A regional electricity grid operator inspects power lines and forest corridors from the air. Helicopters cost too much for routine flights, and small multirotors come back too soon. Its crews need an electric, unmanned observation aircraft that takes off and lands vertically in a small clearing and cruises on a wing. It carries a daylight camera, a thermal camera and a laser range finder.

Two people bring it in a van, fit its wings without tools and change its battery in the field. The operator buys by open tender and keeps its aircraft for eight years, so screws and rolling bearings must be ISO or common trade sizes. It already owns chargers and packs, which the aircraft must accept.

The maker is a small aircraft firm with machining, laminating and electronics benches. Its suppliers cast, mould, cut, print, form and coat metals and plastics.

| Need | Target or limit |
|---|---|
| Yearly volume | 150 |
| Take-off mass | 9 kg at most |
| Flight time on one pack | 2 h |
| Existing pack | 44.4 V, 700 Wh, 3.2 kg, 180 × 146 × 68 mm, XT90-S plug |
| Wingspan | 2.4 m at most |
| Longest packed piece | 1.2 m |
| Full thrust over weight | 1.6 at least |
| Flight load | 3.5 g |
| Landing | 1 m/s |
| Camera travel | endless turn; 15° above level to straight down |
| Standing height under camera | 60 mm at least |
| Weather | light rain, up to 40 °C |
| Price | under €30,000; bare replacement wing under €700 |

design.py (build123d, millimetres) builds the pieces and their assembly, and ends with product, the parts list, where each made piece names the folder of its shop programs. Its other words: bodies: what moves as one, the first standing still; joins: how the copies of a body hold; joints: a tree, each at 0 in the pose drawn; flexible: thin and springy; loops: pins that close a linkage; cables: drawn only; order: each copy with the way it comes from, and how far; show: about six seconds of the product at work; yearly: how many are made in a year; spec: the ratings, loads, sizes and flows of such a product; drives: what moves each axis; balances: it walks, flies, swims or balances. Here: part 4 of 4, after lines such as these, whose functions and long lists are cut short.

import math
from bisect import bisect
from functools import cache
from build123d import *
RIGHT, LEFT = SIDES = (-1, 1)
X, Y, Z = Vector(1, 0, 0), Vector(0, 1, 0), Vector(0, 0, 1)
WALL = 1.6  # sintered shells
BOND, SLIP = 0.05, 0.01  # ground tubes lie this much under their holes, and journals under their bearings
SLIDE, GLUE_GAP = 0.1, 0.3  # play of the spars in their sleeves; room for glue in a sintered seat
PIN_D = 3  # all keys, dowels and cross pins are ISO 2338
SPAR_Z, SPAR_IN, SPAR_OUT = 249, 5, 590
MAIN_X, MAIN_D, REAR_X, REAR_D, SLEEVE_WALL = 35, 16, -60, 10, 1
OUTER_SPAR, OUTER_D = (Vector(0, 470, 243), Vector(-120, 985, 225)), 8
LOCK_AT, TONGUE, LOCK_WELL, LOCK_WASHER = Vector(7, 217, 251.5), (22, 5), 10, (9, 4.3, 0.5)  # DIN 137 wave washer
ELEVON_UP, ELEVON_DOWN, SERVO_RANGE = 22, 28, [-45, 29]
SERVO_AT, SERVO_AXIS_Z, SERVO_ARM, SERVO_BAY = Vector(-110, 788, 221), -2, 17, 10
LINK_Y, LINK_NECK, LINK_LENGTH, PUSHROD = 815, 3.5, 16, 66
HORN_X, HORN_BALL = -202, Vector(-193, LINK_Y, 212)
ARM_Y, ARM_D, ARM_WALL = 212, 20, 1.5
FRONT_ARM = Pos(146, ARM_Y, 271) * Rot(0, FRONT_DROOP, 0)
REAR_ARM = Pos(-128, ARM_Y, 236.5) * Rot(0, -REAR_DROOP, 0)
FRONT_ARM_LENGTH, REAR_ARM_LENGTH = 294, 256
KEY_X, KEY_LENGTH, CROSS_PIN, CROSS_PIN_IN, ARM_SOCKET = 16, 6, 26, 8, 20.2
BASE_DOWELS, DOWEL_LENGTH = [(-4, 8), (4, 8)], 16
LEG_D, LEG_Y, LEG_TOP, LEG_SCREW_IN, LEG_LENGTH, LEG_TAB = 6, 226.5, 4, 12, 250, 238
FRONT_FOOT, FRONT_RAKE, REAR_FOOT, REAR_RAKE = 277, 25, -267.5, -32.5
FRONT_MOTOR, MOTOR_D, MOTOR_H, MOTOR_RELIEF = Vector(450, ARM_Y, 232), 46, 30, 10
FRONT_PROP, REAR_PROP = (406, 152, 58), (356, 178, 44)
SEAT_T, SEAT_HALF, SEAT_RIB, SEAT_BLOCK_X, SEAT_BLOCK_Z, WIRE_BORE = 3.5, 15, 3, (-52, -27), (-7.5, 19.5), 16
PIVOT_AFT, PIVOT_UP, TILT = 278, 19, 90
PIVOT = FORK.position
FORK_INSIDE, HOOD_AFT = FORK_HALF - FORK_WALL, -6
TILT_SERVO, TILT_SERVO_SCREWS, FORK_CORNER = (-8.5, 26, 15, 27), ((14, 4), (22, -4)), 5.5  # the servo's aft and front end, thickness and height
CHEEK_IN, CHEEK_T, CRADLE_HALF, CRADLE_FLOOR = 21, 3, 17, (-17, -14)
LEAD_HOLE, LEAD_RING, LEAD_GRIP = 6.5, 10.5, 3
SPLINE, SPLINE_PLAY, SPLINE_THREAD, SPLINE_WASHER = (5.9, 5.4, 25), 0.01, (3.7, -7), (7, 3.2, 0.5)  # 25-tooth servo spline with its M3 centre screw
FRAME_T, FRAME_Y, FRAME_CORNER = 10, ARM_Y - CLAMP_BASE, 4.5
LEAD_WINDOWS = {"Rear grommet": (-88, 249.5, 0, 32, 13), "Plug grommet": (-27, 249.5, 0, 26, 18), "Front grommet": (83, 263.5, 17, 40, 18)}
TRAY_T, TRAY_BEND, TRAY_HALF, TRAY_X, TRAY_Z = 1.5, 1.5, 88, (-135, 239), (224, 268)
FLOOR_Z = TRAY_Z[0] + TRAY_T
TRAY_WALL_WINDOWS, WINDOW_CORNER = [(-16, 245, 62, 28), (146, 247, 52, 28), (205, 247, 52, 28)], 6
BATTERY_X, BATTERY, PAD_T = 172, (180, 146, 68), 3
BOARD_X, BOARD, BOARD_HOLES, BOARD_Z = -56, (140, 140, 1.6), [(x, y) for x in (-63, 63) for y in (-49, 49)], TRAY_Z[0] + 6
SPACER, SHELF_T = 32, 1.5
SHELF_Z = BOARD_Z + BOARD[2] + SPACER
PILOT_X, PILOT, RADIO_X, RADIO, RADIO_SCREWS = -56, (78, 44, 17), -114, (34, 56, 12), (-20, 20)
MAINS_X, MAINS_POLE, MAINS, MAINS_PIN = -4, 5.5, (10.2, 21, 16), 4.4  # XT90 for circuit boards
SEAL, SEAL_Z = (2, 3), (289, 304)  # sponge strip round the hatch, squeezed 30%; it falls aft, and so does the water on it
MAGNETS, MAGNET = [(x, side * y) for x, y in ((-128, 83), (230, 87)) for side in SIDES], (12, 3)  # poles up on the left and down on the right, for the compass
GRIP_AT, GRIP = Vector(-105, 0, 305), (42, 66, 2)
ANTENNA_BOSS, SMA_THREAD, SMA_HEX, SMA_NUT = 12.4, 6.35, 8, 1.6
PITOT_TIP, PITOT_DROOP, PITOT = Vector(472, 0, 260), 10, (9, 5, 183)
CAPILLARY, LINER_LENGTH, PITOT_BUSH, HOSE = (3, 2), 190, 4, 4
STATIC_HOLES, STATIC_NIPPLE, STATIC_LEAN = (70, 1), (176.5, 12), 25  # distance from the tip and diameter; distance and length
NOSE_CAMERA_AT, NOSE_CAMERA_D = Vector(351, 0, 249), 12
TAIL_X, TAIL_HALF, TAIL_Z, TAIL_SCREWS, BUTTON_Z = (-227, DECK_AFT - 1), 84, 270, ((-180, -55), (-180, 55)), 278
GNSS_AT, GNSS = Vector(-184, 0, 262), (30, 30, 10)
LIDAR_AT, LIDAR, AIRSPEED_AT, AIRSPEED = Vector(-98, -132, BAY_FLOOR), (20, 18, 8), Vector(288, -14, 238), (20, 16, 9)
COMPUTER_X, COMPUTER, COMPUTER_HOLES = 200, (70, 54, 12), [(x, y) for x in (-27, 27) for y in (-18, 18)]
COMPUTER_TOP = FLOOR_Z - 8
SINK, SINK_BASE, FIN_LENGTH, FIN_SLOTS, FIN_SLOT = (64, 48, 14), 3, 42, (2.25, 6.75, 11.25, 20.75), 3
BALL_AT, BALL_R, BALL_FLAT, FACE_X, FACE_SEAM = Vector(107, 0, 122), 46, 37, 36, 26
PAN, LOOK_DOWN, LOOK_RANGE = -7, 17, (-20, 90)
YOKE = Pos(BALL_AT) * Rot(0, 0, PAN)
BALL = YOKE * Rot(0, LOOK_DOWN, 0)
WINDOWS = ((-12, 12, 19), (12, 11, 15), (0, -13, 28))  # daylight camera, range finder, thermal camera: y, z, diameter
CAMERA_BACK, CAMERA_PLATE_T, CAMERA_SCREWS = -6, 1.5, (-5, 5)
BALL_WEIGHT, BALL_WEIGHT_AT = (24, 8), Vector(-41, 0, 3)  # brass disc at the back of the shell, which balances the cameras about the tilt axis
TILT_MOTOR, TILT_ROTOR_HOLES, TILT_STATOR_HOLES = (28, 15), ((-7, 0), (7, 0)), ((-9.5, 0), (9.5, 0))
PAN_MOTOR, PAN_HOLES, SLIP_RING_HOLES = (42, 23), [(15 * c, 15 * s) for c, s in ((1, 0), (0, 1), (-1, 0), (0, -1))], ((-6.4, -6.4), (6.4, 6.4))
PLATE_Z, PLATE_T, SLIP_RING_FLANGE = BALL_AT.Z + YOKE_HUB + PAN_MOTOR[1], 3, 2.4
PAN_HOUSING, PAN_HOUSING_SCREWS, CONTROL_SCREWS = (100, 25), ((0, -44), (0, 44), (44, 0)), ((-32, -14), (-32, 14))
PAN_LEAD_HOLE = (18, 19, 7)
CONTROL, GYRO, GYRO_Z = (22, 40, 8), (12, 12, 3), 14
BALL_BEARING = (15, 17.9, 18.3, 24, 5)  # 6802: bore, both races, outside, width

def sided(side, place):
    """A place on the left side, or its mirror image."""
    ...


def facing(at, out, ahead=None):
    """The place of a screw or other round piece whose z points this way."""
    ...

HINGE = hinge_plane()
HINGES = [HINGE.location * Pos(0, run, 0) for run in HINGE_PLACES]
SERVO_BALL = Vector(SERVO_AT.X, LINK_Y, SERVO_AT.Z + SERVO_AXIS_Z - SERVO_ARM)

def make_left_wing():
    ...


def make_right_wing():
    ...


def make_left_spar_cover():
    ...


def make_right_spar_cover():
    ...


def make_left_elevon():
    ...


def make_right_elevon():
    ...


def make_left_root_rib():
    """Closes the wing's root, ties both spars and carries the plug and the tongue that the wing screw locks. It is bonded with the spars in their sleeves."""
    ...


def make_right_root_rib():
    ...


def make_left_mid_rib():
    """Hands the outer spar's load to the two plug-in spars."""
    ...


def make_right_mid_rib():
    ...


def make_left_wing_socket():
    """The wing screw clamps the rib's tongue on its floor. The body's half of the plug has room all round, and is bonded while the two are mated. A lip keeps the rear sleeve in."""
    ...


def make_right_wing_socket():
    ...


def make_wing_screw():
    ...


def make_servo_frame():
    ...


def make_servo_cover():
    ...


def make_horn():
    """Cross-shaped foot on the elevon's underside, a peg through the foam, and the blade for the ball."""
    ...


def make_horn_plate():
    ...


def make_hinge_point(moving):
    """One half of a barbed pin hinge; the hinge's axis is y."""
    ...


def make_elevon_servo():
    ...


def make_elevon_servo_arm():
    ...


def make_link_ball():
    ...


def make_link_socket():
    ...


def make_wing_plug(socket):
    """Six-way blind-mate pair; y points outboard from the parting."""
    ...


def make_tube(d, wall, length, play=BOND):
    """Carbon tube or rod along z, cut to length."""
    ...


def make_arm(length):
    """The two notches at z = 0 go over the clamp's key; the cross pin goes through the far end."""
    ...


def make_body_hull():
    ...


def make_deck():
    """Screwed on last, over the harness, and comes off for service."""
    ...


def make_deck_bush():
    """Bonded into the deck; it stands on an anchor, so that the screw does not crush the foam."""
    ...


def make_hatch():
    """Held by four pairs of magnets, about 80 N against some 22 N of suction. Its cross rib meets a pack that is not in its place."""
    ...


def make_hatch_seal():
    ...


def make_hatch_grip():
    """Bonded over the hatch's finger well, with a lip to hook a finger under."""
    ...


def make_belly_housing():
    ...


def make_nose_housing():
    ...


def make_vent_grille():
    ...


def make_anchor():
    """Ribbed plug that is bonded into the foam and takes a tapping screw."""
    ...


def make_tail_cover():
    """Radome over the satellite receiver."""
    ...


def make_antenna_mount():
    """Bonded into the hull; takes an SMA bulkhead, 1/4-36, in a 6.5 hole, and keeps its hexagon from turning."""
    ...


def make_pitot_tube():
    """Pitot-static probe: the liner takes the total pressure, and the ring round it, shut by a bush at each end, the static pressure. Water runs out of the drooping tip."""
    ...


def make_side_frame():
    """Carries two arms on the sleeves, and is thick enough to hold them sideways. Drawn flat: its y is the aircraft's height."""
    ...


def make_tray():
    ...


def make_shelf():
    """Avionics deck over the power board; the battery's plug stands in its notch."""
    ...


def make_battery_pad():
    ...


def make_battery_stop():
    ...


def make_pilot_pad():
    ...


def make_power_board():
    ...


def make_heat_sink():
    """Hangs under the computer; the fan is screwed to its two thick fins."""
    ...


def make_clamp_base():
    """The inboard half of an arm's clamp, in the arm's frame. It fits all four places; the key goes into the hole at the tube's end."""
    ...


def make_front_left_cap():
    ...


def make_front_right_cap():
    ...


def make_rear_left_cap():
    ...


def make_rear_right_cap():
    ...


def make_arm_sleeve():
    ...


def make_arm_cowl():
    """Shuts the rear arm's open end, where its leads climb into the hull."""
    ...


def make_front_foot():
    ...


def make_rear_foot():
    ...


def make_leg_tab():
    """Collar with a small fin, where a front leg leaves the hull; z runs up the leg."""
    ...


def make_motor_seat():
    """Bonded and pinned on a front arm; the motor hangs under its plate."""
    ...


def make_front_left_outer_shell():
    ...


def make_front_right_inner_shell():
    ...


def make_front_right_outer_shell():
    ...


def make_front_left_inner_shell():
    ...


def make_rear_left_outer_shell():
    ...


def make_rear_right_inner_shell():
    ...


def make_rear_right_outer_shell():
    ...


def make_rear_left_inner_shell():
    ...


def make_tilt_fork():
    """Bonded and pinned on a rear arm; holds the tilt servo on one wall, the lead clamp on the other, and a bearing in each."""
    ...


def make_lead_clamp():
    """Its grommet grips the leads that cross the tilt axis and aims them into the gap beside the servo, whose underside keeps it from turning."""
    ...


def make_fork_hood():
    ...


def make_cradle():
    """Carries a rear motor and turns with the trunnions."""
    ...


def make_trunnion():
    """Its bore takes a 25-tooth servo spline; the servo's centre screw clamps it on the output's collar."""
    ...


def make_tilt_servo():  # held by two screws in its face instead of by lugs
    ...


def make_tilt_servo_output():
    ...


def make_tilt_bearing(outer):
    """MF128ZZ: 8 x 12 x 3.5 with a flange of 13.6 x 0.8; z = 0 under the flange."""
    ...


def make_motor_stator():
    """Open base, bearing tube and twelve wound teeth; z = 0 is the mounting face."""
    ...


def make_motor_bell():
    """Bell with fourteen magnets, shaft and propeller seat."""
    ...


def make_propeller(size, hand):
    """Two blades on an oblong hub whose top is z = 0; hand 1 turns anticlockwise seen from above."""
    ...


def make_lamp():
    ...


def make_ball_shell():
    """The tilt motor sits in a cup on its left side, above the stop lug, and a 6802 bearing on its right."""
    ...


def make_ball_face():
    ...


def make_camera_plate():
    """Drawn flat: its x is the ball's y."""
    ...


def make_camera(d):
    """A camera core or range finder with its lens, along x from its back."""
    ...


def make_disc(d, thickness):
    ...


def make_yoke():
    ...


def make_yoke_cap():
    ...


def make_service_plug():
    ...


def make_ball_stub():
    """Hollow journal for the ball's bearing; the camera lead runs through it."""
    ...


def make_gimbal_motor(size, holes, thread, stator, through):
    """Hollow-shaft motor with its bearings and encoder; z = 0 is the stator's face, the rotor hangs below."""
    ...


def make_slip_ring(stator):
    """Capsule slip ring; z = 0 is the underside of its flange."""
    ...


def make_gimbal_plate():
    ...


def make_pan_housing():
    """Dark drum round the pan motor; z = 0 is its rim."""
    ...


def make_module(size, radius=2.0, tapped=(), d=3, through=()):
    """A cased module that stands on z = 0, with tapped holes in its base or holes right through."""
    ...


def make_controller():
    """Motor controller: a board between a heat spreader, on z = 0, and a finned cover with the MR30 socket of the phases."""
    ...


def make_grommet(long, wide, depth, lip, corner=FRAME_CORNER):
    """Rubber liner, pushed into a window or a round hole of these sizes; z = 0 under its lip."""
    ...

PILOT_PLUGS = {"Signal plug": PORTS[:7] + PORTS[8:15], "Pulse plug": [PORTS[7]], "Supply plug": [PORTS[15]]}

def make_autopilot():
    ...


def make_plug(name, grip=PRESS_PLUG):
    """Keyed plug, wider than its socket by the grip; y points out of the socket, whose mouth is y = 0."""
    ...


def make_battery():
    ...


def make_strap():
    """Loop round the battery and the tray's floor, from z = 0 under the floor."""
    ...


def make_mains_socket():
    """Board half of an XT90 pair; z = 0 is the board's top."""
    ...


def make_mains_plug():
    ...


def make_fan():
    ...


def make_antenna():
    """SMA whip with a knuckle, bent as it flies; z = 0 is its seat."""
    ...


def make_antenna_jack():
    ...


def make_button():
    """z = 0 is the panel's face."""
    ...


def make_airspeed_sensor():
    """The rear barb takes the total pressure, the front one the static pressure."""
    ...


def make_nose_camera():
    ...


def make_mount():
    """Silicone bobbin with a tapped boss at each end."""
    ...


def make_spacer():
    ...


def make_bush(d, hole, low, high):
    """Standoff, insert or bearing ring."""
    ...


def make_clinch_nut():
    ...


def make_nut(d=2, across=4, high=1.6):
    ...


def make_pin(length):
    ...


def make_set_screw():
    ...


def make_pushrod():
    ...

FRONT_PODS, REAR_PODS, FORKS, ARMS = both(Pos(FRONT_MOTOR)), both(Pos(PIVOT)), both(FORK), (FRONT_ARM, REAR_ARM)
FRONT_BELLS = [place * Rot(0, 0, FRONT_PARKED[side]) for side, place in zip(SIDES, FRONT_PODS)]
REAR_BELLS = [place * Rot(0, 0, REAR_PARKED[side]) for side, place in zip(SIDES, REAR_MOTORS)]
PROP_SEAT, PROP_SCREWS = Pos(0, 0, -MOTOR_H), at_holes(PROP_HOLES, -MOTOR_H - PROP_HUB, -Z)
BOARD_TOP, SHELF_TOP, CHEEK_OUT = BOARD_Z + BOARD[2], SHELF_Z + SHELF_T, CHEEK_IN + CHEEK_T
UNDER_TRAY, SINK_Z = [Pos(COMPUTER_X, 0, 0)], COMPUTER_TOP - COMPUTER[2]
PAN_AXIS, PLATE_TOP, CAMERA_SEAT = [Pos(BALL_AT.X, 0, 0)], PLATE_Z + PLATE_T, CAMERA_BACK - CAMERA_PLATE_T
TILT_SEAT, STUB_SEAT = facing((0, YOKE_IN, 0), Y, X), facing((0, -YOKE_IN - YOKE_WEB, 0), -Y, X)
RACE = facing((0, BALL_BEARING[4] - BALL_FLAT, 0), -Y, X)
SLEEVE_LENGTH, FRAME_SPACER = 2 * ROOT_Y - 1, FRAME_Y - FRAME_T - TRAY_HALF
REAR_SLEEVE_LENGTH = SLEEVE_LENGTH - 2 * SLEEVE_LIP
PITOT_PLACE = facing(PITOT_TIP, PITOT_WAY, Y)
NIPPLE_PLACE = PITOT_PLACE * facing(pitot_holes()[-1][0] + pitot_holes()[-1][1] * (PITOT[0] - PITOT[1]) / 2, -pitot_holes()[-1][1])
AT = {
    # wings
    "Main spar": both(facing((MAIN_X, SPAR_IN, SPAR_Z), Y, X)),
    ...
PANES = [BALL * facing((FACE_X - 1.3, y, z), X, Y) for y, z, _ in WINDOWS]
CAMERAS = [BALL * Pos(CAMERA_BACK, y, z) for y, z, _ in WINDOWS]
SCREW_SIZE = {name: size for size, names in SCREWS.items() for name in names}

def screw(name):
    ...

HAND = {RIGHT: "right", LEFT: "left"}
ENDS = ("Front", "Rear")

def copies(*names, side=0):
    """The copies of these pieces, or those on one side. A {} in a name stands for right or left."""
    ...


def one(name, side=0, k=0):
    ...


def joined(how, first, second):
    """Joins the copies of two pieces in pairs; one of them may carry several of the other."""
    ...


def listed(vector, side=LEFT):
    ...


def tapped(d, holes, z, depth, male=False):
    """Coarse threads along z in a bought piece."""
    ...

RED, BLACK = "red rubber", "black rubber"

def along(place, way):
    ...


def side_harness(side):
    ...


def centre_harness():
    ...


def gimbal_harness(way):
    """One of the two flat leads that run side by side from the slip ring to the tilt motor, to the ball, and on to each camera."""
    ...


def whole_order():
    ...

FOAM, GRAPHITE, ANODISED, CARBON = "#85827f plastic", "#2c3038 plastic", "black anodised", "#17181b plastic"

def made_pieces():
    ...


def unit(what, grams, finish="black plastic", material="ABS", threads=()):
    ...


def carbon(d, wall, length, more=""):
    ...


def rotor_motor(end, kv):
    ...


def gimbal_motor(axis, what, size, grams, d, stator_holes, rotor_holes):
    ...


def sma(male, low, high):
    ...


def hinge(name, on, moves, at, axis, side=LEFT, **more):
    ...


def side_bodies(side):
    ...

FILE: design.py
def side_joints(side):
    hand = HAND[side]
    return [hinge(f"front {hand} rotor", "frame", f"front {hand} rotor", FRONT_MOTOR - Z * 14, Z, side),
            hinge(f"{hand} tilt", "frame", f"{hand} pod", PIVOT, Y, side, range=[0, TILT]),
            hinge(f"rear {hand} rotor", f"{hand} pod", f"rear {hand} rotor", PIVOT + Z * (CRADLE_FLOOR[0] - 14), Z, side),
            hinge(f"{hand} servo", "frame", f"{hand} servo arm", SERVO_AT + (0, 16, SERVO_AXIS_Z), Y, side, range=SERVO_RANGE),
            {"name": f"{hand} link", "type": "ball", "on": f"{hand} servo arm", "moves": f"{hand} pushrod", "at": listed(SERVO_BALL, side), "axis": listed(Y)},
            hinge(f"{hand} elevon", "frame", f"{hand} elevon", HINGES[1].position, HINGE.y_dir, side)]


def side_drives(side):
    hand = HAND[side]
    return [{"joint": f"front {hand} rotor", "by": copies("Front stator", "Front bell", side=side), "rated": 0.7, "peak": 1.05, "speed": 46800},
            {"joint": f"rear {hand} rotor", "by": copies("Rear stator", "Rear bell", side=side), "rated": 0.6, "peak": 0.95, "speed": 52200},
            {"joint": f"{hand} tilt", "by": copies("Tilt servo", "Tilt servo output", side=side), "rated": 1.2, "peak": 2.6, "speed": 90},
            {"joint": f"{hand} servo", "by": copies("Elevon servo", "Servo arm", side=side), "rated": 0.3, "peak": 0.7, "speed": 400}]


def flying(front, rear, tilt, right, left, pan, look):
    return {"front right rotor": front, "front left rotor": -front, "rear right rotor": -rear, "rear left rotor": rear, "right tilt": tilt, "left tilt": tilt,
            "right servo": right, "left servo": left, "pan": pan, "look": look}


if __name__ == "__main__":
    assembly = Compound(children=[
        Location() * make_body_hull(),  # Hull-1
        Location() * make_deck(),  # Deck-1
        Location() * make_hatch(),  # Hatch-1
        Pos(GRIP_AT) * make_hatch_grip(),  # Hatch grip-1
        Location() * make_hatch_seal(),  # Hatch seal-1
        *[place * make_deck_bush() for place in AT["Deck bush"]],  # Deck bush
        *[place * screw("Deck screw") for place in AT["Deck screw"]],  # Deck screw
        Location() * make_right_wing(),  # Right wing-1
        Location() * make_right_spar_cover(),  # Right spar cover-1
        Location() * make_right_root_rib(),  # Right root rib-1
        Location() * make_right_mid_rib(),  # Right mid rib-1
        Location() * make_right_wing_socket(),  # Right wing socket-1
        sided(RIGHT, HINGE.location) * make_right_elevon(),  # Right elevon-1
        Location() * make_left_wing(),  # Left wing-1
        Location() * make_left_spar_cover(),  # Left spar cover-1
        Location() * make_left_root_rib(),  # Left root rib-1
        Location() * make_left_mid_rib(),  # Left mid rib-1
        Location() * make_left_wing_socket(),  # Left wing socket-1
        sided(LEFT, HINGE.location) * make_left_elevon(),  # Left elevon-1

        *[place * make_tube(MAIN_D, 1.5, SPAR_OUT - SPAR_IN, SLIDE) for place in AT["Main spar"]],  # Main spar
        *[place * make_tube(REAR_D, 1, SPAR_OUT - SPAR_IN, SLIDE) for place in AT["Rear spar"]],  # Rear spar
        *[place * make_tube(OUTER_D, 1, round((OUTER_SPAR[1] - OUTER_SPAR[0]).length)) for place in AT["Outer spar"]],  # Outer spar
        *[place * make_hinge_point(False) for place in AT["Hinge fork"]],  # Hinge fork
        *[place * make_hinge_point(True) for place in AT["Hinge lug"]],  # Hinge lug
        *[place * make_horn() for place in AT["Horn"]],  # Horn
        *[place * make_horn_plate() for place in AT["Horn plate"]],  # Horn plate
        *[place * make_servo_frame() for place in AT["Servo frame"]],  # Servo frame
        *[place * make_servo_cover() for place in AT["Servo cover"]],  # Servo cover
        *[place * make_elevon_servo() for place in AT["Elevon servo"]],  # Elevon servo
        *[place * make_elevon_servo_arm() for place in AT["Servo arm"]],  # Servo arm
        *[place * make_plug("Elevon plug") for place in AT["Elevon plug"]],  # Elevon plug
        *[place * make_link_ball() for place in AT["Link ball"]],  # Link ball
        *[place * make_link_socket() for place in AT["Link socket"]],  # Link socket
        *[place * make_nut() for place in AT["Link nut"]],  # Link nut
        *[place * make_nut() for place in AT["Rod nut"]],  # Rod nut
        *[place * make_pushrod() for place in AT["Pushrod"]],  # Pushrod
        *[place * make_wing_screw() for place in AT["Wing screw"]],  # Wing screw
        *[place * make_wing_plug(False) for place in AT["Wing plug"]],  # Wing plug
        *[place * make_wing_plug(True) for place in AT["Wing receptacle"]],  # Wing receptacle
        *[place * make_bush(*LOCK_WASHER[:2], 0, LOCK_WASHER[2]) for place in AT["Wing washer"]],  # Wing washer
        *[place * make_bush(5, 4, -6, 0) for place in AT["Wing insert"]],  # Wing insert
        *[place * screw("Horn screw") for place in AT["Horn screw"]],  # Horn screw
        *[place * screw("Servo lug screw") for place in AT["Servo lug screw"]],  # Servo lug screw
        *[place * screw("Servo cover screw") for place in AT["Servo cover screw"]],  # Servo cover screw
        *[place * screw("Socket screw") for place in AT["Socket screw"]],  # Socket screw
        Location() * make_tray(),  # Tray-1
        facing((MAIN_X, -SLEEVE_LENGTH / 2, SPAR_Z), Y) * make_tube(MAIN_D + 2 * SLEEVE_WALL, SLEEVE_WALL, SLEEVE_LENGTH),  # Main sleeve-1
        facing((REAR_X, -REAR_SLEEVE_LENGTH / 2, SPAR_Z), Y) * make_tube(REAR_D + 2 * SLEEVE_WALL, SLEEVE_WALL, REAR_SLEEVE_LENGTH),  # Rear sleeve-1
        *[place * make_tube(MAIN_D + 4 * SLEEVE_WALL, SLEEVE_WALL, FRAME_SPACER) for place in AT["Frame spacer"]],  # Frame spacer
        *[place * make_side_frame() for place in AT["Side frame"]],  # Side frame
        *[place * make_grommet(*LEAD_WINDOWS["Rear grommet"][3:], FRAME_T, 1.5) for place in AT["Rear grommet"]],  # Rear grommet
        *[place * make_grommet(*LEAD_WINDOWS["Plug grommet"][3:], FRAME_T, 1.5) for place in AT["Plug grommet"]],  # Plug grommet
        *[place * make_grommet(*LEAD_WINDOWS["Front grommet"][3:], FRAME_T, 1.5) for place in AT["Front grommet"]],  # Front grommet
        *[place * make_grommet(WIRE_BORE, WIRE_BORE, 4, 0.4) for place in AT["Seat grommet"]],  # Seat grommet
        *[place * make_grommet(WIRE_BORE, WIRE_BORE, 4, 0.4) for place in AT["Fork grommet"]],  # Fork grommet
        *[place * make_clamp_base() for place in AT["Clamp base"]],  # Clamp base
        sided(RIGHT, FRONT_ARM) * make_front_right_cap(),  # Front right cap-1
        sided(LEFT, FRONT_ARM) * make_front_left_cap(),  # Front left cap-1
        sided(RIGHT, REAR_ARM) * make_rear_right_cap(),  # Rear right cap-1
        sided(LEFT, REAR_ARM) * make_rear_left_cap(),  # Rear left cap-1
        *[place * make_arm(FRONT_ARM_LENGTH) for place in AT["Front arm"]],  # Front arm
        *[place * make_arm(REAR_ARM_LENGTH) for place in AT["Rear arm"]],  # Rear arm
        *[place * make_pin(KEY_LENGTH) for place in AT["Arm key"]],  # Arm key
        *[place * make_pin(CROSS_PIN) for place in AT["Cross pin"]],  # Cross pin
        *[place * make_pin(DOWEL_LENGTH) for place in AT["Base dowel"]],  # Base dowel
        *[place * make_tube(LEG_D, 0, LEG_LENGTH) for place in AT["Leg"]],  # Leg
        *[place * make_set_screw() for place in AT["Leg screw"]],  # Leg screw
        *[place * make_arm_sleeve() for place in AT["Arm sleeve"]],  # Arm sleeve
        *[place * make_arm_cowl() for place in AT["Arm cowl"]],  # Arm cowl
        *[place * make_front_foot() for place in AT["Front foot"]],  # Front foot
        *[place * make_rear_foot() for place in AT["Rear foot"]],  # Rear foot
        *[place * make_leg_tab() for place in AT["Leg tab"]],  # Leg tab
        *[place * make_motor_seat() for place in AT["Motor seat"]],  # Motor seat
        *[place * make_tilt_fork() for place in AT["Tilt fork"]],  # Tilt fork
        *[place * make_fork_hood() for place in AT["Fork hood"]],  # Fork hood
        *[place * make_lead_clamp() for place in AT["Lead clamp"]],  # Lead clamp
        *[place * make_grommet(LEAD_HOLE, LEAD_HOLE, LEAD_GRIP, 0.4) for place in AT["Lead clamp grommet"]],  # Lead clamp grommet
        *[place * make_bush(3, 2, -3, 0) for place in AT["Lead clamp insert"]],  # Lead clamp insert
        *[place * screw("Lead clamp screw") for place in AT["Lead clamp screw"]],  # Lead clamp screw
        *[place * make_grommet(LEAD_HOLE, LEAD_HOLE, LEAD_GRIP, 0.4) for place in AT["Cradle grommet"]],  # Cradle grommet
        *[place * make_tilt_servo() for place in AT["Tilt servo"]],  # Tilt servo
        *[place * make_tilt_servo_output() for place in AT["Tilt servo output"]],  # Tilt servo output
        *[place * make_cradle() for place in AT["Cradle"]],  # Cradle
        *[place * make_trunnion() for place in AT["Trunnion"]],  # Trunnion
        *[place * make_tilt_bearing(True) for place in AT["Tilt outer ring"]],  # Tilt outer ring
        *[place * make_tilt_bearing(False) for place in AT["Tilt inner ring"]],  # Tilt inner ring
        *[place * screw("Base screw") for place in AT["Base screw"]],  # Base screw
        *[place * screw("Clamp screw") for place in AT["Clamp screw"]],  # Clamp screw
        *[place * screw("Tilt servo screw") for place in AT["Tilt servo screw"]],  # Tilt servo screw
        *[place * screw("Trunnion screw") for place in AT["Trunnion screw"]],  # Trunnion screw
        *[place * make_bush(*SPLINE_WASHER[:2], 0, SPLINE_WASHER[2]) for place in AT["Spline washer"]],  # Spline washer
        *[place * screw("Spline screw") for place in AT["Spline screw"]],  # Spline screw
        *[place * make_motor_stator() for place in AT["Front stator"]],  # Front stator
        *[place * make_motor_bell() for place in AT["Front bell"]],  # Front bell
        *[place * make_lamp() for place in AT["Front lamp"]],  # Front lamp
        FRONT_BELLS[0] * PROP_SEAT * make_propeller(FRONT_PROP, 1),  # Front right propeller-1
        FRONT_PODS[0] * make_front_right_outer_shell(),  # Front right outer shell-1
        FRONT_PODS[0] * make_front_right_inner_shell(),  # Front right inner shell-1
        FRONT_BELLS[1] * PROP_SEAT * make_propeller(FRONT_PROP, -1),  # Front left propeller-1
        FRONT_PODS[1] * make_front_left_outer_shell(),  # Front left outer shell-1
        FRONT_PODS[1] * make_front_left_inner_shell(),  # Front left inner shell-1
        *[place * screw("Front motor screw") for place in AT["Front motor screw"]],  # Front motor screw
        *[place * screw("Front propeller screw") for place in AT["Front propeller screw"]],  # Front propeller screw
        *[place * screw("Front shell screw") for place in AT["Front shell screw"]],  # Front shell screw
        *[place * make_motor_stator() for place in AT["Rear stator"]],  # Rear stator
        *[place * make_motor_bell() for place in AT["Rear bell"]],  # Rear bell
        *[place * make_lamp() for place in AT["Rear lamp"]],  # Rear lamp
        REAR_BELLS[0] * PROP_SEAT * make_propeller(REAR_PROP, -1),  # Rear right propeller-1
        REAR_PODS[0] * make_rear_right_outer_shell(),  # Rear right outer shell-1
        REAR_PODS[0] * make_rear_right_inner_shell(),  # Rear right inner shell-1
        REAR_BELLS[1] * PROP_SEAT * make_propeller(REAR_PROP, 1),  # Rear left propeller-1
        REAR_PODS[1] * make_rear_left_outer_shell(),  # Rear left outer shell-1
        REAR_PODS[1] * make_rear_left_inner_shell(),  # Rear left inner shell-1
        *[place * screw("Rear motor screw") for place in AT["Rear motor screw"]],  # Rear motor screw
        *[place * screw("Rear propeller screw") for place in AT["Rear propeller screw"]],  # Rear propeller screw
        *[place * screw("Rear shell screw") for place in AT["Rear shell screw"]],  # Rear shell screw
        Pos(BOARD_X, 0, BOARD_Z) * make_power_board(),  # Power board-1
        Pos(0, 0, SHELF_Z) * make_shelf(),  # Shelf-1
        Pos(PILOT_X, 0, SHELF_TOP) * make_pilot_pad(),  # Autopilot pad-1
        Pos(PILOT_X, 0, SHELF_TOP + PAD_T) * make_autopilot(),  # Autopilot-1
        Pos(RADIO_X, 0, SHELF_TOP) * make_module(RADIO, tapped=[(0, y) for y in RADIO_SCREWS]),  # Radio-1
        Pos(MAINS_X, 0, BOARD_TOP) * make_mains_socket(),  # Battery socket-1
        Pos(MAINS_X, 0, BOARD_TOP) * make_mains_plug(),  # Battery plug-1
        Pos(0, 0, FLOOR_Z) * make_battery_pad(),  # Battery pad-1
        Pos(0, 0, FLOOR_Z) * make_battery_stop(),  # Battery stop-1
        *[place * screw("Stop screw") for place in AT["Stop screw"]],  # Stop screw
        Pos(BATTERY_X, 0, FLOOR_Z + PAD_T) * make_battery(),  # Battery-1
        *[place * make_plug("Signal plug") for place in AT["Signal plug"]],  # Signal plug
        *[place * make_plug("Pulse plug") for place in AT["Pulse plug"]],  # Pulse plug
        *[place * make_plug("Supply plug") for place in AT["Supply plug"]],  # Supply plug
        *[place * make_plug("Phase plug") for place in AT["Phase plug"]],  # Phase plug
        *[place * make_strap() for place in AT["Strap"]],  # Strap
        *[place * make_bush(4.2, 3, 0, BOARD_Z - TRAY_Z[0]) for place in AT["Board standoff"]],  # Board standoff
        *[place * make_spacer() for place in AT["Spacer"]],  # Spacer
        *[place * make_clinch_nut() for place in AT["Controller nut"]],  # Controller nut
        *[place * make_grommet(*TRAY_WALL_WINDOWS[0][2:], TRAY_T, 1.5, WINDOW_CORNER) for place in AT["Tray grommet"]],  # Tray grommet
        *[place * make_controller() for place in AT["Motor controller"]],  # Motor controller
        *[place * make_disc(*MAGNET) for place in AT["Deck magnet"]],  # Deck magnet
        *[place * make_disc(*MAGNET) for place in AT["Hatch magnet"]],  # Hatch magnet
        *[place * screw("Shelf screw") for place in AT["Shelf screw"]],  # Shelf screw
        *[place * screw("Radio screw") for place in AT["Radio screw"]],  # Radio screw
        *[place * screw("Board screw") for place in AT["Board screw"]],  # Board screw
        *[place * screw("Controller screw") for place in AT["Controller screw"]],  # Controller screw
        Location() * make_belly_housing(),  # Belly housing-1
        Location() * make_nose_housing(),  # Nose housing-1
        Location() * make_vent_grille(),  # Vent grille-1
        Location() * make_tail_cover(),  # Tail cover-1
        *[place * make_anchor() for place in AT["Anchor"]],  # Anchor
        *[place * make_antenna_mount() for place in AT["Antenna mount"]],  # Antenna mount
        *[place * make_antenna_jack() for place in AT["Antenna jack"]],  # Antenna jack
        *[place * make_antenna() for place in AT["Antenna"]],  # Antenna
        *[place * make_nut(SMA_THREAD, SMA_HEX, SMA_NUT) for place in AT["Antenna nut"]],  # Antenna nut
        PITOT_PLACE * make_pitot_tube(),  # Pitot tube-1
        PITOT_PLACE * make_bush(CAPILLARY[0] - BOND, CAPILLARY[1], -LINER_LENGTH, 0),  # Pitot liner-1
        *[place * make_bush(PITOT[1] - BOND, CAPILLARY[0], 0, PITOT_BUSH) for place in AT["Pitot bush"]],  # Pitot bush
        NIPPLE_PLACE * make_bush(CAPILLARY[0] - BOND, CAPILLARY[1], 0, STATIC_NIPPLE[1]),  # Static nipple-1
        facing(NOSE_CAMERA_AT, X) * make_nose_camera(),  # Nose camera-1
        facing((TAIL_X[0], 0, BUTTON_Z), -X) * make_button(),  # Arming button-1
        facing((TAIL_X[0], 0, BUTTON_Z), -X, Y) * make_nut(7, 10, 2),  # Button nut-1
        Pos(GNSS_AT) * make_module(GNSS, 3),  # Satellite receiver-1
        Pos(LIDAR_AT) * make_module(LIDAR),  # Height sensor-1
        Pos(AIRSPEED_AT) * make_airspeed_sensor(),  # Airspeed sensor-1
        *[place * make_bush(4.2, 3, 0, FLOOR_Z - COMPUTER_TOP) for place in AT["Computer standoff"]],  # Computer standoff
        Pos(COMPUTER_X, 0, SINK_Z) * make_module(COMPUTER, through=COMPUTER_HOLES),  # Computer-1
        facing((COMPUTER_X, 0, SINK_Z), -Z, X) * make_heat_sink(),  # Heat sink-1
        facing((COMPUTER_X, 0, SINK_Z - SINK[2]), -Z, X) * make_fan(),  # Fan-1
        *[place * screw("Housing screw") for place in AT["Housing screw"]],  # Housing screw
        *[place * screw("Tail screw") for place in AT["Tail screw"]],  # Tail screw
        *[place * screw("Computer screw") for place in AT["Computer screw"]],  # Computer screw
        *[place * screw("Fan screw") for place in AT["Fan screw"]],  # Fan screw
        Pos(BALL_AT.X, 0, PLATE_Z) * make_gimbal_plate(),  # Gimbal plate-1
        *[place * make_mount() for place in AT["Gimbal mount"]],  # Gimbal mount
        *[place * make_grommet(PAN_LEAD_HOLE[2], PAN_LEAD_HOLE[2], PLATE_T, 1.5) for place in AT["Plate grommet"]],  # Plate grommet
        Pos(BALL_AT.X, 0, PLATE_Z) * make_pan_housing(),  # Pan housing-1
        Pos(BALL_AT.X + CONTROL_SCREWS[0][0], 0, PLATE_TOP) * make_module(CONTROL, tapped=[(0, y) for _, y in CONTROL_SCREWS], d=2),  # Gimbal controller-1
        Pos(BALL_AT.X, 0, PLATE_Z) * make_gimbal_motor(PAN_MOTOR, PAN_HOLES, 3, True, 13),  # Pan stator-1
        YOKE * Pos(0, 0, PLATE_Z - BALL_AT.Z) * make_gimbal_motor(PAN_MOTOR, PAN_HOLES[::2], 3, False, 13),  # Pan rotor-1
        Pos(BALL_AT.X, 0, PLATE_TOP) * make_slip_ring(True),  # Slip ring stator-1
        Pos(BALL_AT.X, 0, PLATE_TOP) * make_slip_ring(False),  # Slip ring rotor-1
        YOKE * make_yoke(),  # Yoke-1
        *[place * make_yoke_cap() for place in AT["Yoke cap"]],  # Yoke cap
        YOKE * make_service_plug(),  # Service plug-1
        YOKE * STUB_SEAT * make_ball_stub(),  # Ball stub-1
        *[place * make_bush(3, 2, -3, 0) for place in AT["Stub insert"]],  # Stub insert
        YOKE * TILT_SEAT * make_gimbal_motor(TILT_MOTOR, TILT_STATOR_HOLES, 2, True, 8),  # Tilt stator-1
        BALL * TILT_SEAT * make_gimbal_motor(TILT_MOTOR, TILT_ROTOR_HOLES, 2, False, 8),  # Tilt rotor-1
        YOKE * RACE * make_bush(BALL_BEARING[1], BALL_BEARING[0], 0, BALL_BEARING[4]),  # Ball inner ring-1
        BALL * RACE * make_bush(BALL_BEARING[3], BALL_BEARING[2], 0, BALL_BEARING[4]),  # Ball outer ring-1
        BALL * make_ball_shell(),  # Ball shell-1
        BALL * make_ball_face(),  # Ball face-1
        BALL * facing(BALL_WEIGHT_AT, X, Y) * make_disc(*BALL_WEIGHT),  # Ball weight-1
        BALL * Plane.YZ.offset(CAMERA_SEAT).location * make_camera_plate(),  # Camera plate-1
        CAMERAS[0] * make_camera(WINDOWS[0][2]),  # Daylight camera-1
        PANES[0] * make_disc(WINDOWS[0][2], 1.2),  # Daylight window-1
        CAMERAS[1] * make_camera(WINDOWS[1][2]),  # Range finder-1
        PANES[1] * make_disc(WINDOWS[1][2], 1.2),  # Range window-1
        CAMERAS[2] * make_camera(WINDOWS[2][2]),  # Thermal camera-1
        PANES[2] * make_disc(WINDOWS[2][2], 1.2),  # Thermal window-1
        BALL * facing((CAMERA_SEAT, 0, GYRO_Z), -X, Y) * make_module(GYRO, 1),  # Gyro board-1
        *[place * screw("Lower mount screw") for place in AT["Lower mount screw"]],  # Lower mount screw
        *[place * screw("Upper mount screw") for place in AT["Upper mount screw"]],  # Upper mount screw
        *[place * screw("Pan stator screw") for place in AT["Pan stator screw"]],  # Pan stator screw
        *[place * screw("Pan rotor screw") for place in AT["Pan rotor screw"]],  # Pan rotor screw
        *[place * screw("Slip ring screw") for place in AT["Slip ring screw"]],  # Slip ring screw
        *[place * screw("Pan housing screw") for place in AT["Pan housing screw"]],  # Pan housing screw
        *[place * screw("Gimbal controller screw") for place in AT["Gimbal controller screw"]],  # Gimbal controller screw
        *[place * screw("Tilt stator screw") for place in AT["Tilt stator screw"]],  # Tilt stator screw
        *[place * screw("Tilt rotor screw") for place in AT["Tilt rotor screw"]],  # Tilt rotor screw
        *[place * screw("Stub screw") for place in AT["Stub screw"]],  # Stub screw
        *[place * screw("Camera screw") for place in AT["Camera screw"]],  # Camera screw
        *[place * screw("Ball screw") for place in AT["Ball screw"]],  # Ball screw
    ])

product = {
    "name": "Tailless tilt-rotor VTOL observation drone",
    "yearly": 150,
    "pieces": {
        **made_pieces(),
        **{name: {"bought": size, "finish": "blackened steel"} for name, size in SCREW_SIZE.items()},
        "Main spar": carbon(MAIN_D, 1.5, SPAR_OUT - SPAR_IN),
        "Rear spar": carbon(REAR_D, 1, SPAR_OUT - SPAR_IN),
        "Outer spar": carbon(OUTER_D, 1, round((OUTER_SPAR[1] - OUTER_SPAR[0]).length)),
        "Main sleeve": carbon(MAIN_D + 2 * SLEEVE_WALL, SLEEVE_WALL, SLEEVE_LENGTH),
        "Rear sleeve": carbon(REAR_D + 2 * SLEEVE_WALL, SLEEVE_WALL, REAR_SLEEVE_LENGTH),
        "Frame spacer": carbon(MAIN_D + 4 * SLEEVE_WALL, SLEEVE_WALL, FRAME_SPACER),
        **{f"{end} arm": carbon(ARM_D, ARM_WALL, length, ", with an outer ply of glass, notched and drilled by its maker") for end, length in zip(ENDS, (FRONT_ARM_LENGTH, REAR_ARM_LENGTH))},
        **{name: {"bought": f"ISO2338 {PIN_D}x{length}"} for name, length in (("Arm key", KEY_LENGTH), ("Cross pin", CROSS_PIN), ("Base dowel", DOWEL_LENGTH))},
        "Leg screw": {"bought": "ISO4026 M3x4", "finish": "blackened steel"},
        "Spline washer": {"bought": "ISO7089 M3"},
        "Leg": carbon(LEG_D, 0, LEG_LENGTH),
        **{name: unit("pin hinge point 4.5", 0.4, material="PA6") for name in ("Hinge fork", "Hinge lug")},
        "Elevon servo": unit("12 mm wing servo, 8 V, 0.7 N m, metal gears", 22, ANODISED, "aluminium"),
        "Servo arm": unit("12 mm wing servo, 8 V, 0.7 N m, metal gears", 2, ANODISED, "aluminium"),
        "Link ball": unit("ball link M2", 0.6, "steel", "steel", tapped(2, [(0, 0)], -LINK_NECK, -5.5, True)),
        "Link socket": unit("ball link M2", 0.4, material="PA6", threads=[{"male": False, "d": 2, "pitch": 0.4, "from": [LINK_LENGTH, 0, 0], "to": [5, 0, 0]}]),
        **{name: {"bought": "ISO4032 M2"} for name in ("Link nut", "Rod nut")},
        "Pushrod": {"bought": f"ROD M2x{PUSHROD}", "finish": "blackened steel"},
        "Wing plug": unit("six-way blind-mate plug, 10 A", 3, "green plastic", "PA6"),
        "Wing receptacle": unit("six-way blind-mate receptacle, 10 A", 3, "green plastic", "PA6"),
        "Wing washer": {"bought": "DIN137 M4"},
        "Wing insert": {"bought": "INSERT M4x6"},
        **{name: {"bought": "INSERT M2x3"} for name in ("Stub insert", "Lead clamp insert")},
        **rotor_motor("Front", 220),
        **rotor_motor("Rear", 250),
        **{f"{end} {HAND[side]} propeller": unit(f"carbon propeller {size}, {'anticlockwise' if (end == 'Front') == (side == RIGHT) else 'clockwise'}", grams, "#34373e plastic", "carbon fibre")
           for end, size, grams in (("Front", "16 x 6", 33), ("Rear", "14 x 7", 27)) for side in SIDES},
        **{f"{end} lamp": unit("LED position lamp, 5 V, 0.5 W", 1, "white plastic", "PC") for end in ENDS},
        "Tilt servo": unit("15 mm brushless servo, 8 V, 2.6 N m, steel gears, magnetic encoder", 45, ANODISED, "aluminium",
                           [{"male": False, "d": 2, "pitch": 0.4, "from": [x, FORK_INSIDE, z], "to": [x, FORK_INSIDE - 6, z]} for x, z in TILT_SERVO_SCREWS]),
        "Tilt servo output": unit("15 mm brushless servo, 8 V, 2.6 N m, steel gears, magnetic encoder", 2, "steel", "steel", tapped(3, [(0, 0)], *SPLINE_THREAD)),
        **{name: unit("flanged ball bearing MF128ZZ, 8 x 12 x 3.5", 0.6, "steel", "steel") for name in ("Tilt outer ring", "Tilt inner ring")},
        "Motor controller": unit("brushless motor controller, 12S, 40 A", 42, ANODISED, "aluminium"),
        "Battery": unit("lithium-ion pack 12S, 44.4 V, 700 Wh, with 100 A fuse, protection board and thermistor", 3200, "#24466e plastic", "PVC"),
        "Strap": {**unit("hook-and-loop strap 20 wide", 9, material="webbing"), "flexible": True},
        "Battery socket": unit("XT90 connector for circuit boards, 90 A", 8, "yellow plastic", "PA6"),
        "Battery plug": unit("XT90-S anti-spark connector, 90 A", 9, "yellow plastic", "PA6"),
        "Autopilot": unit("flight controller board in its case, two inertial units and barometer, 5 V, 3 W", 45),
        **{name: unit(f"rubber grommet {long} x {high}", 1, BLACK, "rubber") for name, (*_, long, high) in LEAD_WINDOWS.items()},
        "Plate grommet": unit(f"rubber grommet {PAN_LEAD_HOLE[2]}", 0.2, BLACK, "rubber"),
        "Tray grommet": unit("rubber grommet {} x {}".format(*TRAY_WALL_WINDOWS[0][2:]), 1, BLACK, "rubber"),
        **{name: unit(f"rubber grommet {LEAD_HOLE}", 0.1, BLACK, "rubber") for name in ("Lead clamp grommet", "Cradle grommet")},
        "Hatch seal": unit("self-adhesive EPDM sponge strip {} x {}".format(*SEAL), 1, "black foam", "foam"),
        "Pitot liner": unit(f"brass tube 3 x 0.5, {LINER_LENGTH} long", 6, "brass", "brass"),
        "Static nipple": unit(f"brass tube 3 x 0.5, {STATIC_NIPPLE[1]} long", 0.4, "brass", "brass"),
        "Pitot bush": unit(f"brass tube 5 x 1, {PITOT_BUSH} long", 0.4, "brass", "brass"),
        **{name: unit(f"rubber grommet {WIRE_BORE}", 0.3, BLACK, "rubber") for name in ("Seat grommet", "Fork grommet")},
        **{name: unit(f"JST GH latching plug, {ways} ways at 1.25 pitch, 1 A a contact", 0.2, "white plastic", "PA6") for name, ways in (("Signal plug", 4), ("Pulse plug", 5), ("Supply plug", 6))},
        "Elevon plug": unit("JST PH plug, 3 ways at 2 pitch, 2 A a contact", 0.2, "white plastic", "PA6"),
        "Phase plug": unit("MR30 plug, 3 ways, 15 A, 30 A peak", 1.5, "yellow plastic", "PA6"),
        "Radio": unit("2.4 GHz data and video radio, 12 V, 8 W", 45, "aluminium", "aluminium", tapped(3, [(0, y) for y in RADIO_SCREWS], 0, 6)),
        "Computer": unit("video computer module, 12 V, 12 W", 70, "aluminium", "aluminium"),
        "Fan": unit("fan 40 x 10, 12 V, 1 W", 14),
        "Satellite receiver": unit("GNSS receiver with patch antenna and compass, 5 V", 20),
        "Height sensor": unit("laser height sensor, 5 V", 6),
        "Airspeed sensor": unit("differential pressure sensor, 5 V", 4),
        "Nose camera": unit("bullet camera 12 mm, 5 V", 5),
        "Arming button": unit("sealed push button M7, 5 V", 3, threads=[{"male": True, "d": 7, "pitch": 0.75, "from": [0, 0, -WALL], "to": [0, 0, 5]}]),
        "Button nut": unit("panel nut M7 x 0.75", 0.5, "blackened steel", "steel", [{"male": False, "d": 7, "pitch": 0.75, "from": [0, 0, 0], "to": [0, 0, 2]}]),
        "Antenna jack": unit("SMA bulkhead jack", 3, "brass", "brass", sma(True, 3, -5.6)),
        "Antenna nut": unit("SMA panel nut 1/4-36", 0.4, "blackened steel", "brass", sma(False, 0, SMA_NUT)),
        "Antenna": unit("2.4 GHz whip antenna with knuckle, SMA", 9, threads=sma(False, 0, -4.5)),
        "Board standoff": {"bought": "STANDOFF M3x6"},
        "Computer standoff": {"bought": "STANDOFF M3x8"},
        "Controller nut": {"bought": "CLINCH M3"},
        "Spacer": unit(f"hexagon spacer M3 x {SPACER}, male and female", 2.3, "aluminium", "aluminium", tapped(3, [(0, 0)], 0, -6, True) + tapped(3, [(0, 0)], SPACER, -8)),
        **{name: {"bought": "MAGNET 12x3"} for name in ("Deck magnet", "Hatch magnet")},
        "Gimbal mount": unit("silicone vibration mount 12 x 20, M3", 4, "black rubber", "silicone", tapped(3, [(0, 0)], 0, 6) + tapped(3, [(0, 0)], TRAY_Z[0] - PLATE_TOP, -6)),
        "Gimbal controller": unit("two-axis gimbal controller, 12 V", 12, threads=tapped(2, [(0, y) for _, y in CONTROL_SCREWS], 0, 6)),
        **gimbal_motor("Pan", "hollow-shaft gimbal motor 3506 with encoder, 12 V", PAN_MOTOR, (50, 30), 3, PAN_HOLES, PAN_HOLES[::2]),
        **gimbal_motor("Tilt", "hollow-shaft gimbal motor 2204 with encoder, 12 V", TILT_MOTOR, (18, 12), 2, TILT_STATOR_HOLES, TILT_ROTOR_HOLES),
        "Slip ring stator": unit("capsule slip ring 12.4, 18 ways, 2 A", 7),
        "Slip ring rotor": unit("capsule slip ring 12.4, 18 ways, 2 A", 3),
        **{name: {"bought": "BEARING 6802"} for name in ("Ball inner ring", "Ball outer ring")},
        "Service plug": unit("rubber dust plug for a service port", 0.5, "black rubber", "silicone"),
        **{name: unit(what, grams, ANODISED, "aluminium", [{"male": False, "d": 2, "pitch": 0.4, "from": [0, 0, z], "to": [5, 0, z]} for z in CAMERA_SCREWS])
           for name, what, grams in (("Daylight camera", "daylight camera core, 5 V, 2 W", 28), ("Range finder", "laser range finder, 5 V, 1 W", 16),
                                     ("Thermal camera", "thermal camera core 640, 5 V, 1 W", 45))},
        "Daylight window": unit("coated glass window 19", 0.9, "#0d0f16 plastic", "glass"),
        "Range window": unit("coated glass window 15", 0.5, "#0d0f16 plastic", "glass"),
        "Thermal window": unit("germanium window 28", 4, "#0d0f16 plastic", "glass"),
        "Gyro board": unit("gyro and camera hub module, 5 V", 1, "green plastic"),
        "Ball weight": unit("brass disc {} x {}".format(*BALL_WEIGHT), 31, "brass", "brass"),
    },
    "bodies": {
        "frame": ["Hull-1"],
        **side_bodies(RIGHT),
        **side_bodies(LEFT),
        "yoke": copies("Yoke", "Yoke cap", "Service plug", "Pan rotor", "Pan rotor screw", "Slip ring rotor", "Tilt stator", "Tilt stator screw", "Ball stub", "Stub screw", "Stub insert", "Ball inner ring"),
        "ball": copies("Ball shell", "Ball face", "Ball weight", "Ball screw", "Ball outer ring", "Tilt rotor", "Tilt rotor screw", "Camera plate", "Camera screw", "Gyro board", "Daylight camera",
                       "Range finder", "Thermal camera", "Daylight window", "Range window", "Thermal window"),
    },
    # Screws in metal are set with medium thread-locker. Foam is primed before it is bonded. The rear sleeve is not bonded: the wing sockets keep it in, and it slides out to free the power board.
    "joins": [
        *(join for pair in (
            ("{} wing", "Main spar"), ("{} wing", "Rear spar"), ("{} wing", "Outer spar"), ("{} wing", "{} spar cover"), ("{} wing", "{} root rib"), ("{} root rib", "Main spar"),
            ("{} root rib", "Rear spar"), ("{} root rib", "Wing plug"), ("{} mid rib", "Main spar"), ("{} mid rib", "Rear spar"), ("{} mid rib", "Outer spar"), ("{} wing", "Hinge fork"),
            ("{} elevon", "Hinge lug"), ("{} elevon", "Horn"), ("{} wing", "Servo frame"), ("{} wing socket", "Wing receptacle"),
            ("Hull", "Main sleeve"), ("Tray", "Main sleeve"), ("Side frame", "Main sleeve"), ("Main sleeve", "Frame spacer"), ("Hull", "Side frame"),
            ("Deck", "Deck bush"), ("Hatch", "Hatch seal"), ("Pitot tube", "Pitot bush"), ("Pitot liner", "Pitot bush"), ("Pitot tube", "Static nipple"),
            ("Hull", "Anchor"), ("Hull", "Antenna mount"), ("Hull", "Pitot tube"), ("Hull", "Nose camera"), ("Hull", "Satellite receiver"), ("Hull", "Height sensor"),
            ("Hull", "Airspeed sensor"), ("Deck", "Deck magnet"), ("Hatch", "Hatch magnet"), ("Hatch", "Hatch grip"), ("Nose housing", "Vent grille"), ("Tray", "Battery pad"),
            ("Shelf", "Autopilot pad"), ("Autopilot pad", "Autopilot"), ("Front arm", "Motor seat"), ("Rear arm", "Tilt fork"), ("Rear arm", "Arm sleeve"), ("Tilt fork", "Fork hood"),
            ("Front {} outer shell", "Front lamp"), ("Rear {} outer shell", "Rear lamp"), ("Camera plate", "Gyro board"), ("Ball shell", "Ball weight"),
            ("Ball face", "Daylight window"), ("Ball face", "Range window"), ("Ball face", "Thermal window"),
            ("Tilt fork", "Tilt outer ring"), ("Ball shell", "Ball outer ring"),  # retaining compound
            ("Yoke", "Yoke cap"), ("Yoke", "Slip ring rotor"),  # silicone that peels off for service
        ) for join in joined("glue", *pair)),
        *(join for pair in (
            ("Tray", "Board standoff"), ("Tray", "Computer standoff"), ("Tray", "Controller nut"), ("Yoke", "Service plug"), ("Clamp base", "Arm key"), ("Clamp base", "Base dowel"),
            *(("Side frame", name) for name in LEAD_WINDOWS), ("Tray", "Tray grommet"), ("Motor seat", "Seat grommet"), ("Tilt fork", "Fork grommet"),
            ("Gimbal plate", "Plate grommet"), ("Lead clamp", "Lead clamp grommet"), ("Cradle", "Cradle grommet"), ("Motor controller", "Phase plug"), ("Elevon servo", "Elevon plug"),
            ("{} wing socket", "Wing insert"), ("Yoke", "Stub insert"), ("Lead clamp", "Lead clamp insert"),  # knurled and set hot
            *(("Autopilot", name) for name in PILOT_PLUGS),  # each plug latches
        ) for join in joined("press", *pair)),
        *([one(piece, side), one("Cross pin", side, k), "press"] for side in SIDES for k, piece in enumerate(("Motor seat", "Tilt fork"))),
        *joined("solder", "Power board", "Battery socket"),
        *([one(f"{end} arm", side), piece, "clamp"] for side in SIDES for k, end in enumerate(ENDS) for piece in (one(end + " {} cap", side), one("Clamp base", side, k))),
        *([one("Leg", side, k), one(f"{end} foot", side), "glue"] for side in SIDES for k, end in enumerate(ENDS)),
        *([one("Leg", side), one("Leg tab", side), "glue"] for side in SIDES),
        *([one("Clamp base", side, 1), one("Arm cowl", side), "glue"] for side in SIDES),
        *joined("magnet", "Deck magnet", "Hatch magnet"),
        *joined("tie", "Battery", "Strap"),  # the straps close by hook and loop
    ],
    "joints": [
        *side_joints(RIGHT),
        *side_joints(LEFT),
        hinge("pan", "frame", "yoke", (BALL_AT.X, 0, PLATE_Z - 10), Z),
        hinge("look", "yoke", "ball", BALL_AT, along(YOKE, Y), range=[end - LOOK_DOWN for end in LOOK_RANGE]),
    ],
    "loops": [{"between": [f"{HAND[side]} pushrod", f"{HAND[side]} elevon"], "type": "ball", "at": listed(HORN_BALL, side), "axis": listed(Y)} for side in SIDES],
    "drives": [
        *side_drives(RIGHT),
        *side_drives(LEFT),
        {"joint": "pan", "by": ["Pan stator-1", "Pan rotor-1"], "rated": 0.1, "peak": 0.15, "speed": 120},
        {"joint": "look", "by": ["Tilt stator-1", "Tilt rotor-1"], "rated": 0.04, "peak": 0.06, "speed": 120},
    ],
    "balances": True,
    # Rails, all from the battery through the anti-spark plug, which is the isolator, and the power board, where each converter has its own fuse:
    #   44.4 V, 38 A in hover and 90 A for seconds: an XT30 and two 16 AWG leads to each of the four 40 A controllers, and an MR30 and three phases from each to its motor.
    #    8 V, three converters of 5 A: one for each tilt servo (4 A at peak, JST VH) and one for both elevon servos (2 A each, JST XH, through the wing plugs).
    #         The servos plug into the power board and have their encoders inside; only their four pulses come from the autopilot.
    #    5 V, 2 A on two contacts: the autopilot, and from its ports the satellite receiver, height and airspeed sensors and four lamps.
    #   12 V, 3 A: radio, computer with fan and nose camera, and gimbal controller, which feeds the pan motor and, through the slip ring, tilt motor, gyro and cameras.
    # The autopilot's ports from the front, left and right: gimbal commands and airspeed; front throttles; front lamps; satellite receiver and height; button and radio;
    # rear lamps; rear throttles; supply and servo pulses. All but the last pair carry 5 V, two signals and ground on the same pins, so that a mix-up does no harm.
    # The arming button goes to the autopilot's safety input, which stops the signals to all motors and servos; only the battery plug cuts their power. No axis has a brake.
    # Leads that run through an arm or a rib get their housings after they are threaded. Plugs at the power board and the small units are not drawn
    "cables": [*side_harness(RIGHT), *side_harness(LEFT), *centre_harness(), *gimbal_harness(-1), *gimbal_harness(1)],
    "order": whole_order(),
    "show": [
        {"move": flying(1080, 1080, 0, 25, 25, 0, 0), "seconds": 1.2, "steady": True},
        {"move": flying(2520, 2520, 45, -35, -35, -70, 45), "seconds": 1.4, "steady": True},
        {"move": flying(3240, 4320, TILT, 25, -30, 60, 70), "seconds": 1.4, "steady": True},
        {"move": flying(3240, 6120, TILT, -30, 25, 120, 20), "seconds": 1.2, "steady": True},
        {"move": flying(4320, 7560, 0, 0, 0, 0, 0), "seconds": 1.4, "steady": True},
    ],

    "spec": {"grams": 9000, "size": [None, 2180, None], "volts": 44.4, "run_hours": 2,
             # Full thrust of each rotor, each wing's lift at 3.5 g, and each foot in a landing at 1 m/s
             "loads": [*({"on": copy, "newtons": newtons, "way": listed(Z)} for end, newtons in zip(ENDS, (48, 42)) for copy in copies(f"{end} stator")),
                       *({"on": one("{} mid rib", side), "newtons": 125, "way": listed(Z)} for side in SIDES),
                       *({"on": one(f"{end} foot", side), "newtons": 100, "way": listed(Z), "at": listed((x, LEG_Y, 0), side)} for end, x in zip(ENDS, (FRONT_FOOT, REAR_FOOT)) for side in SIDES)]},
}
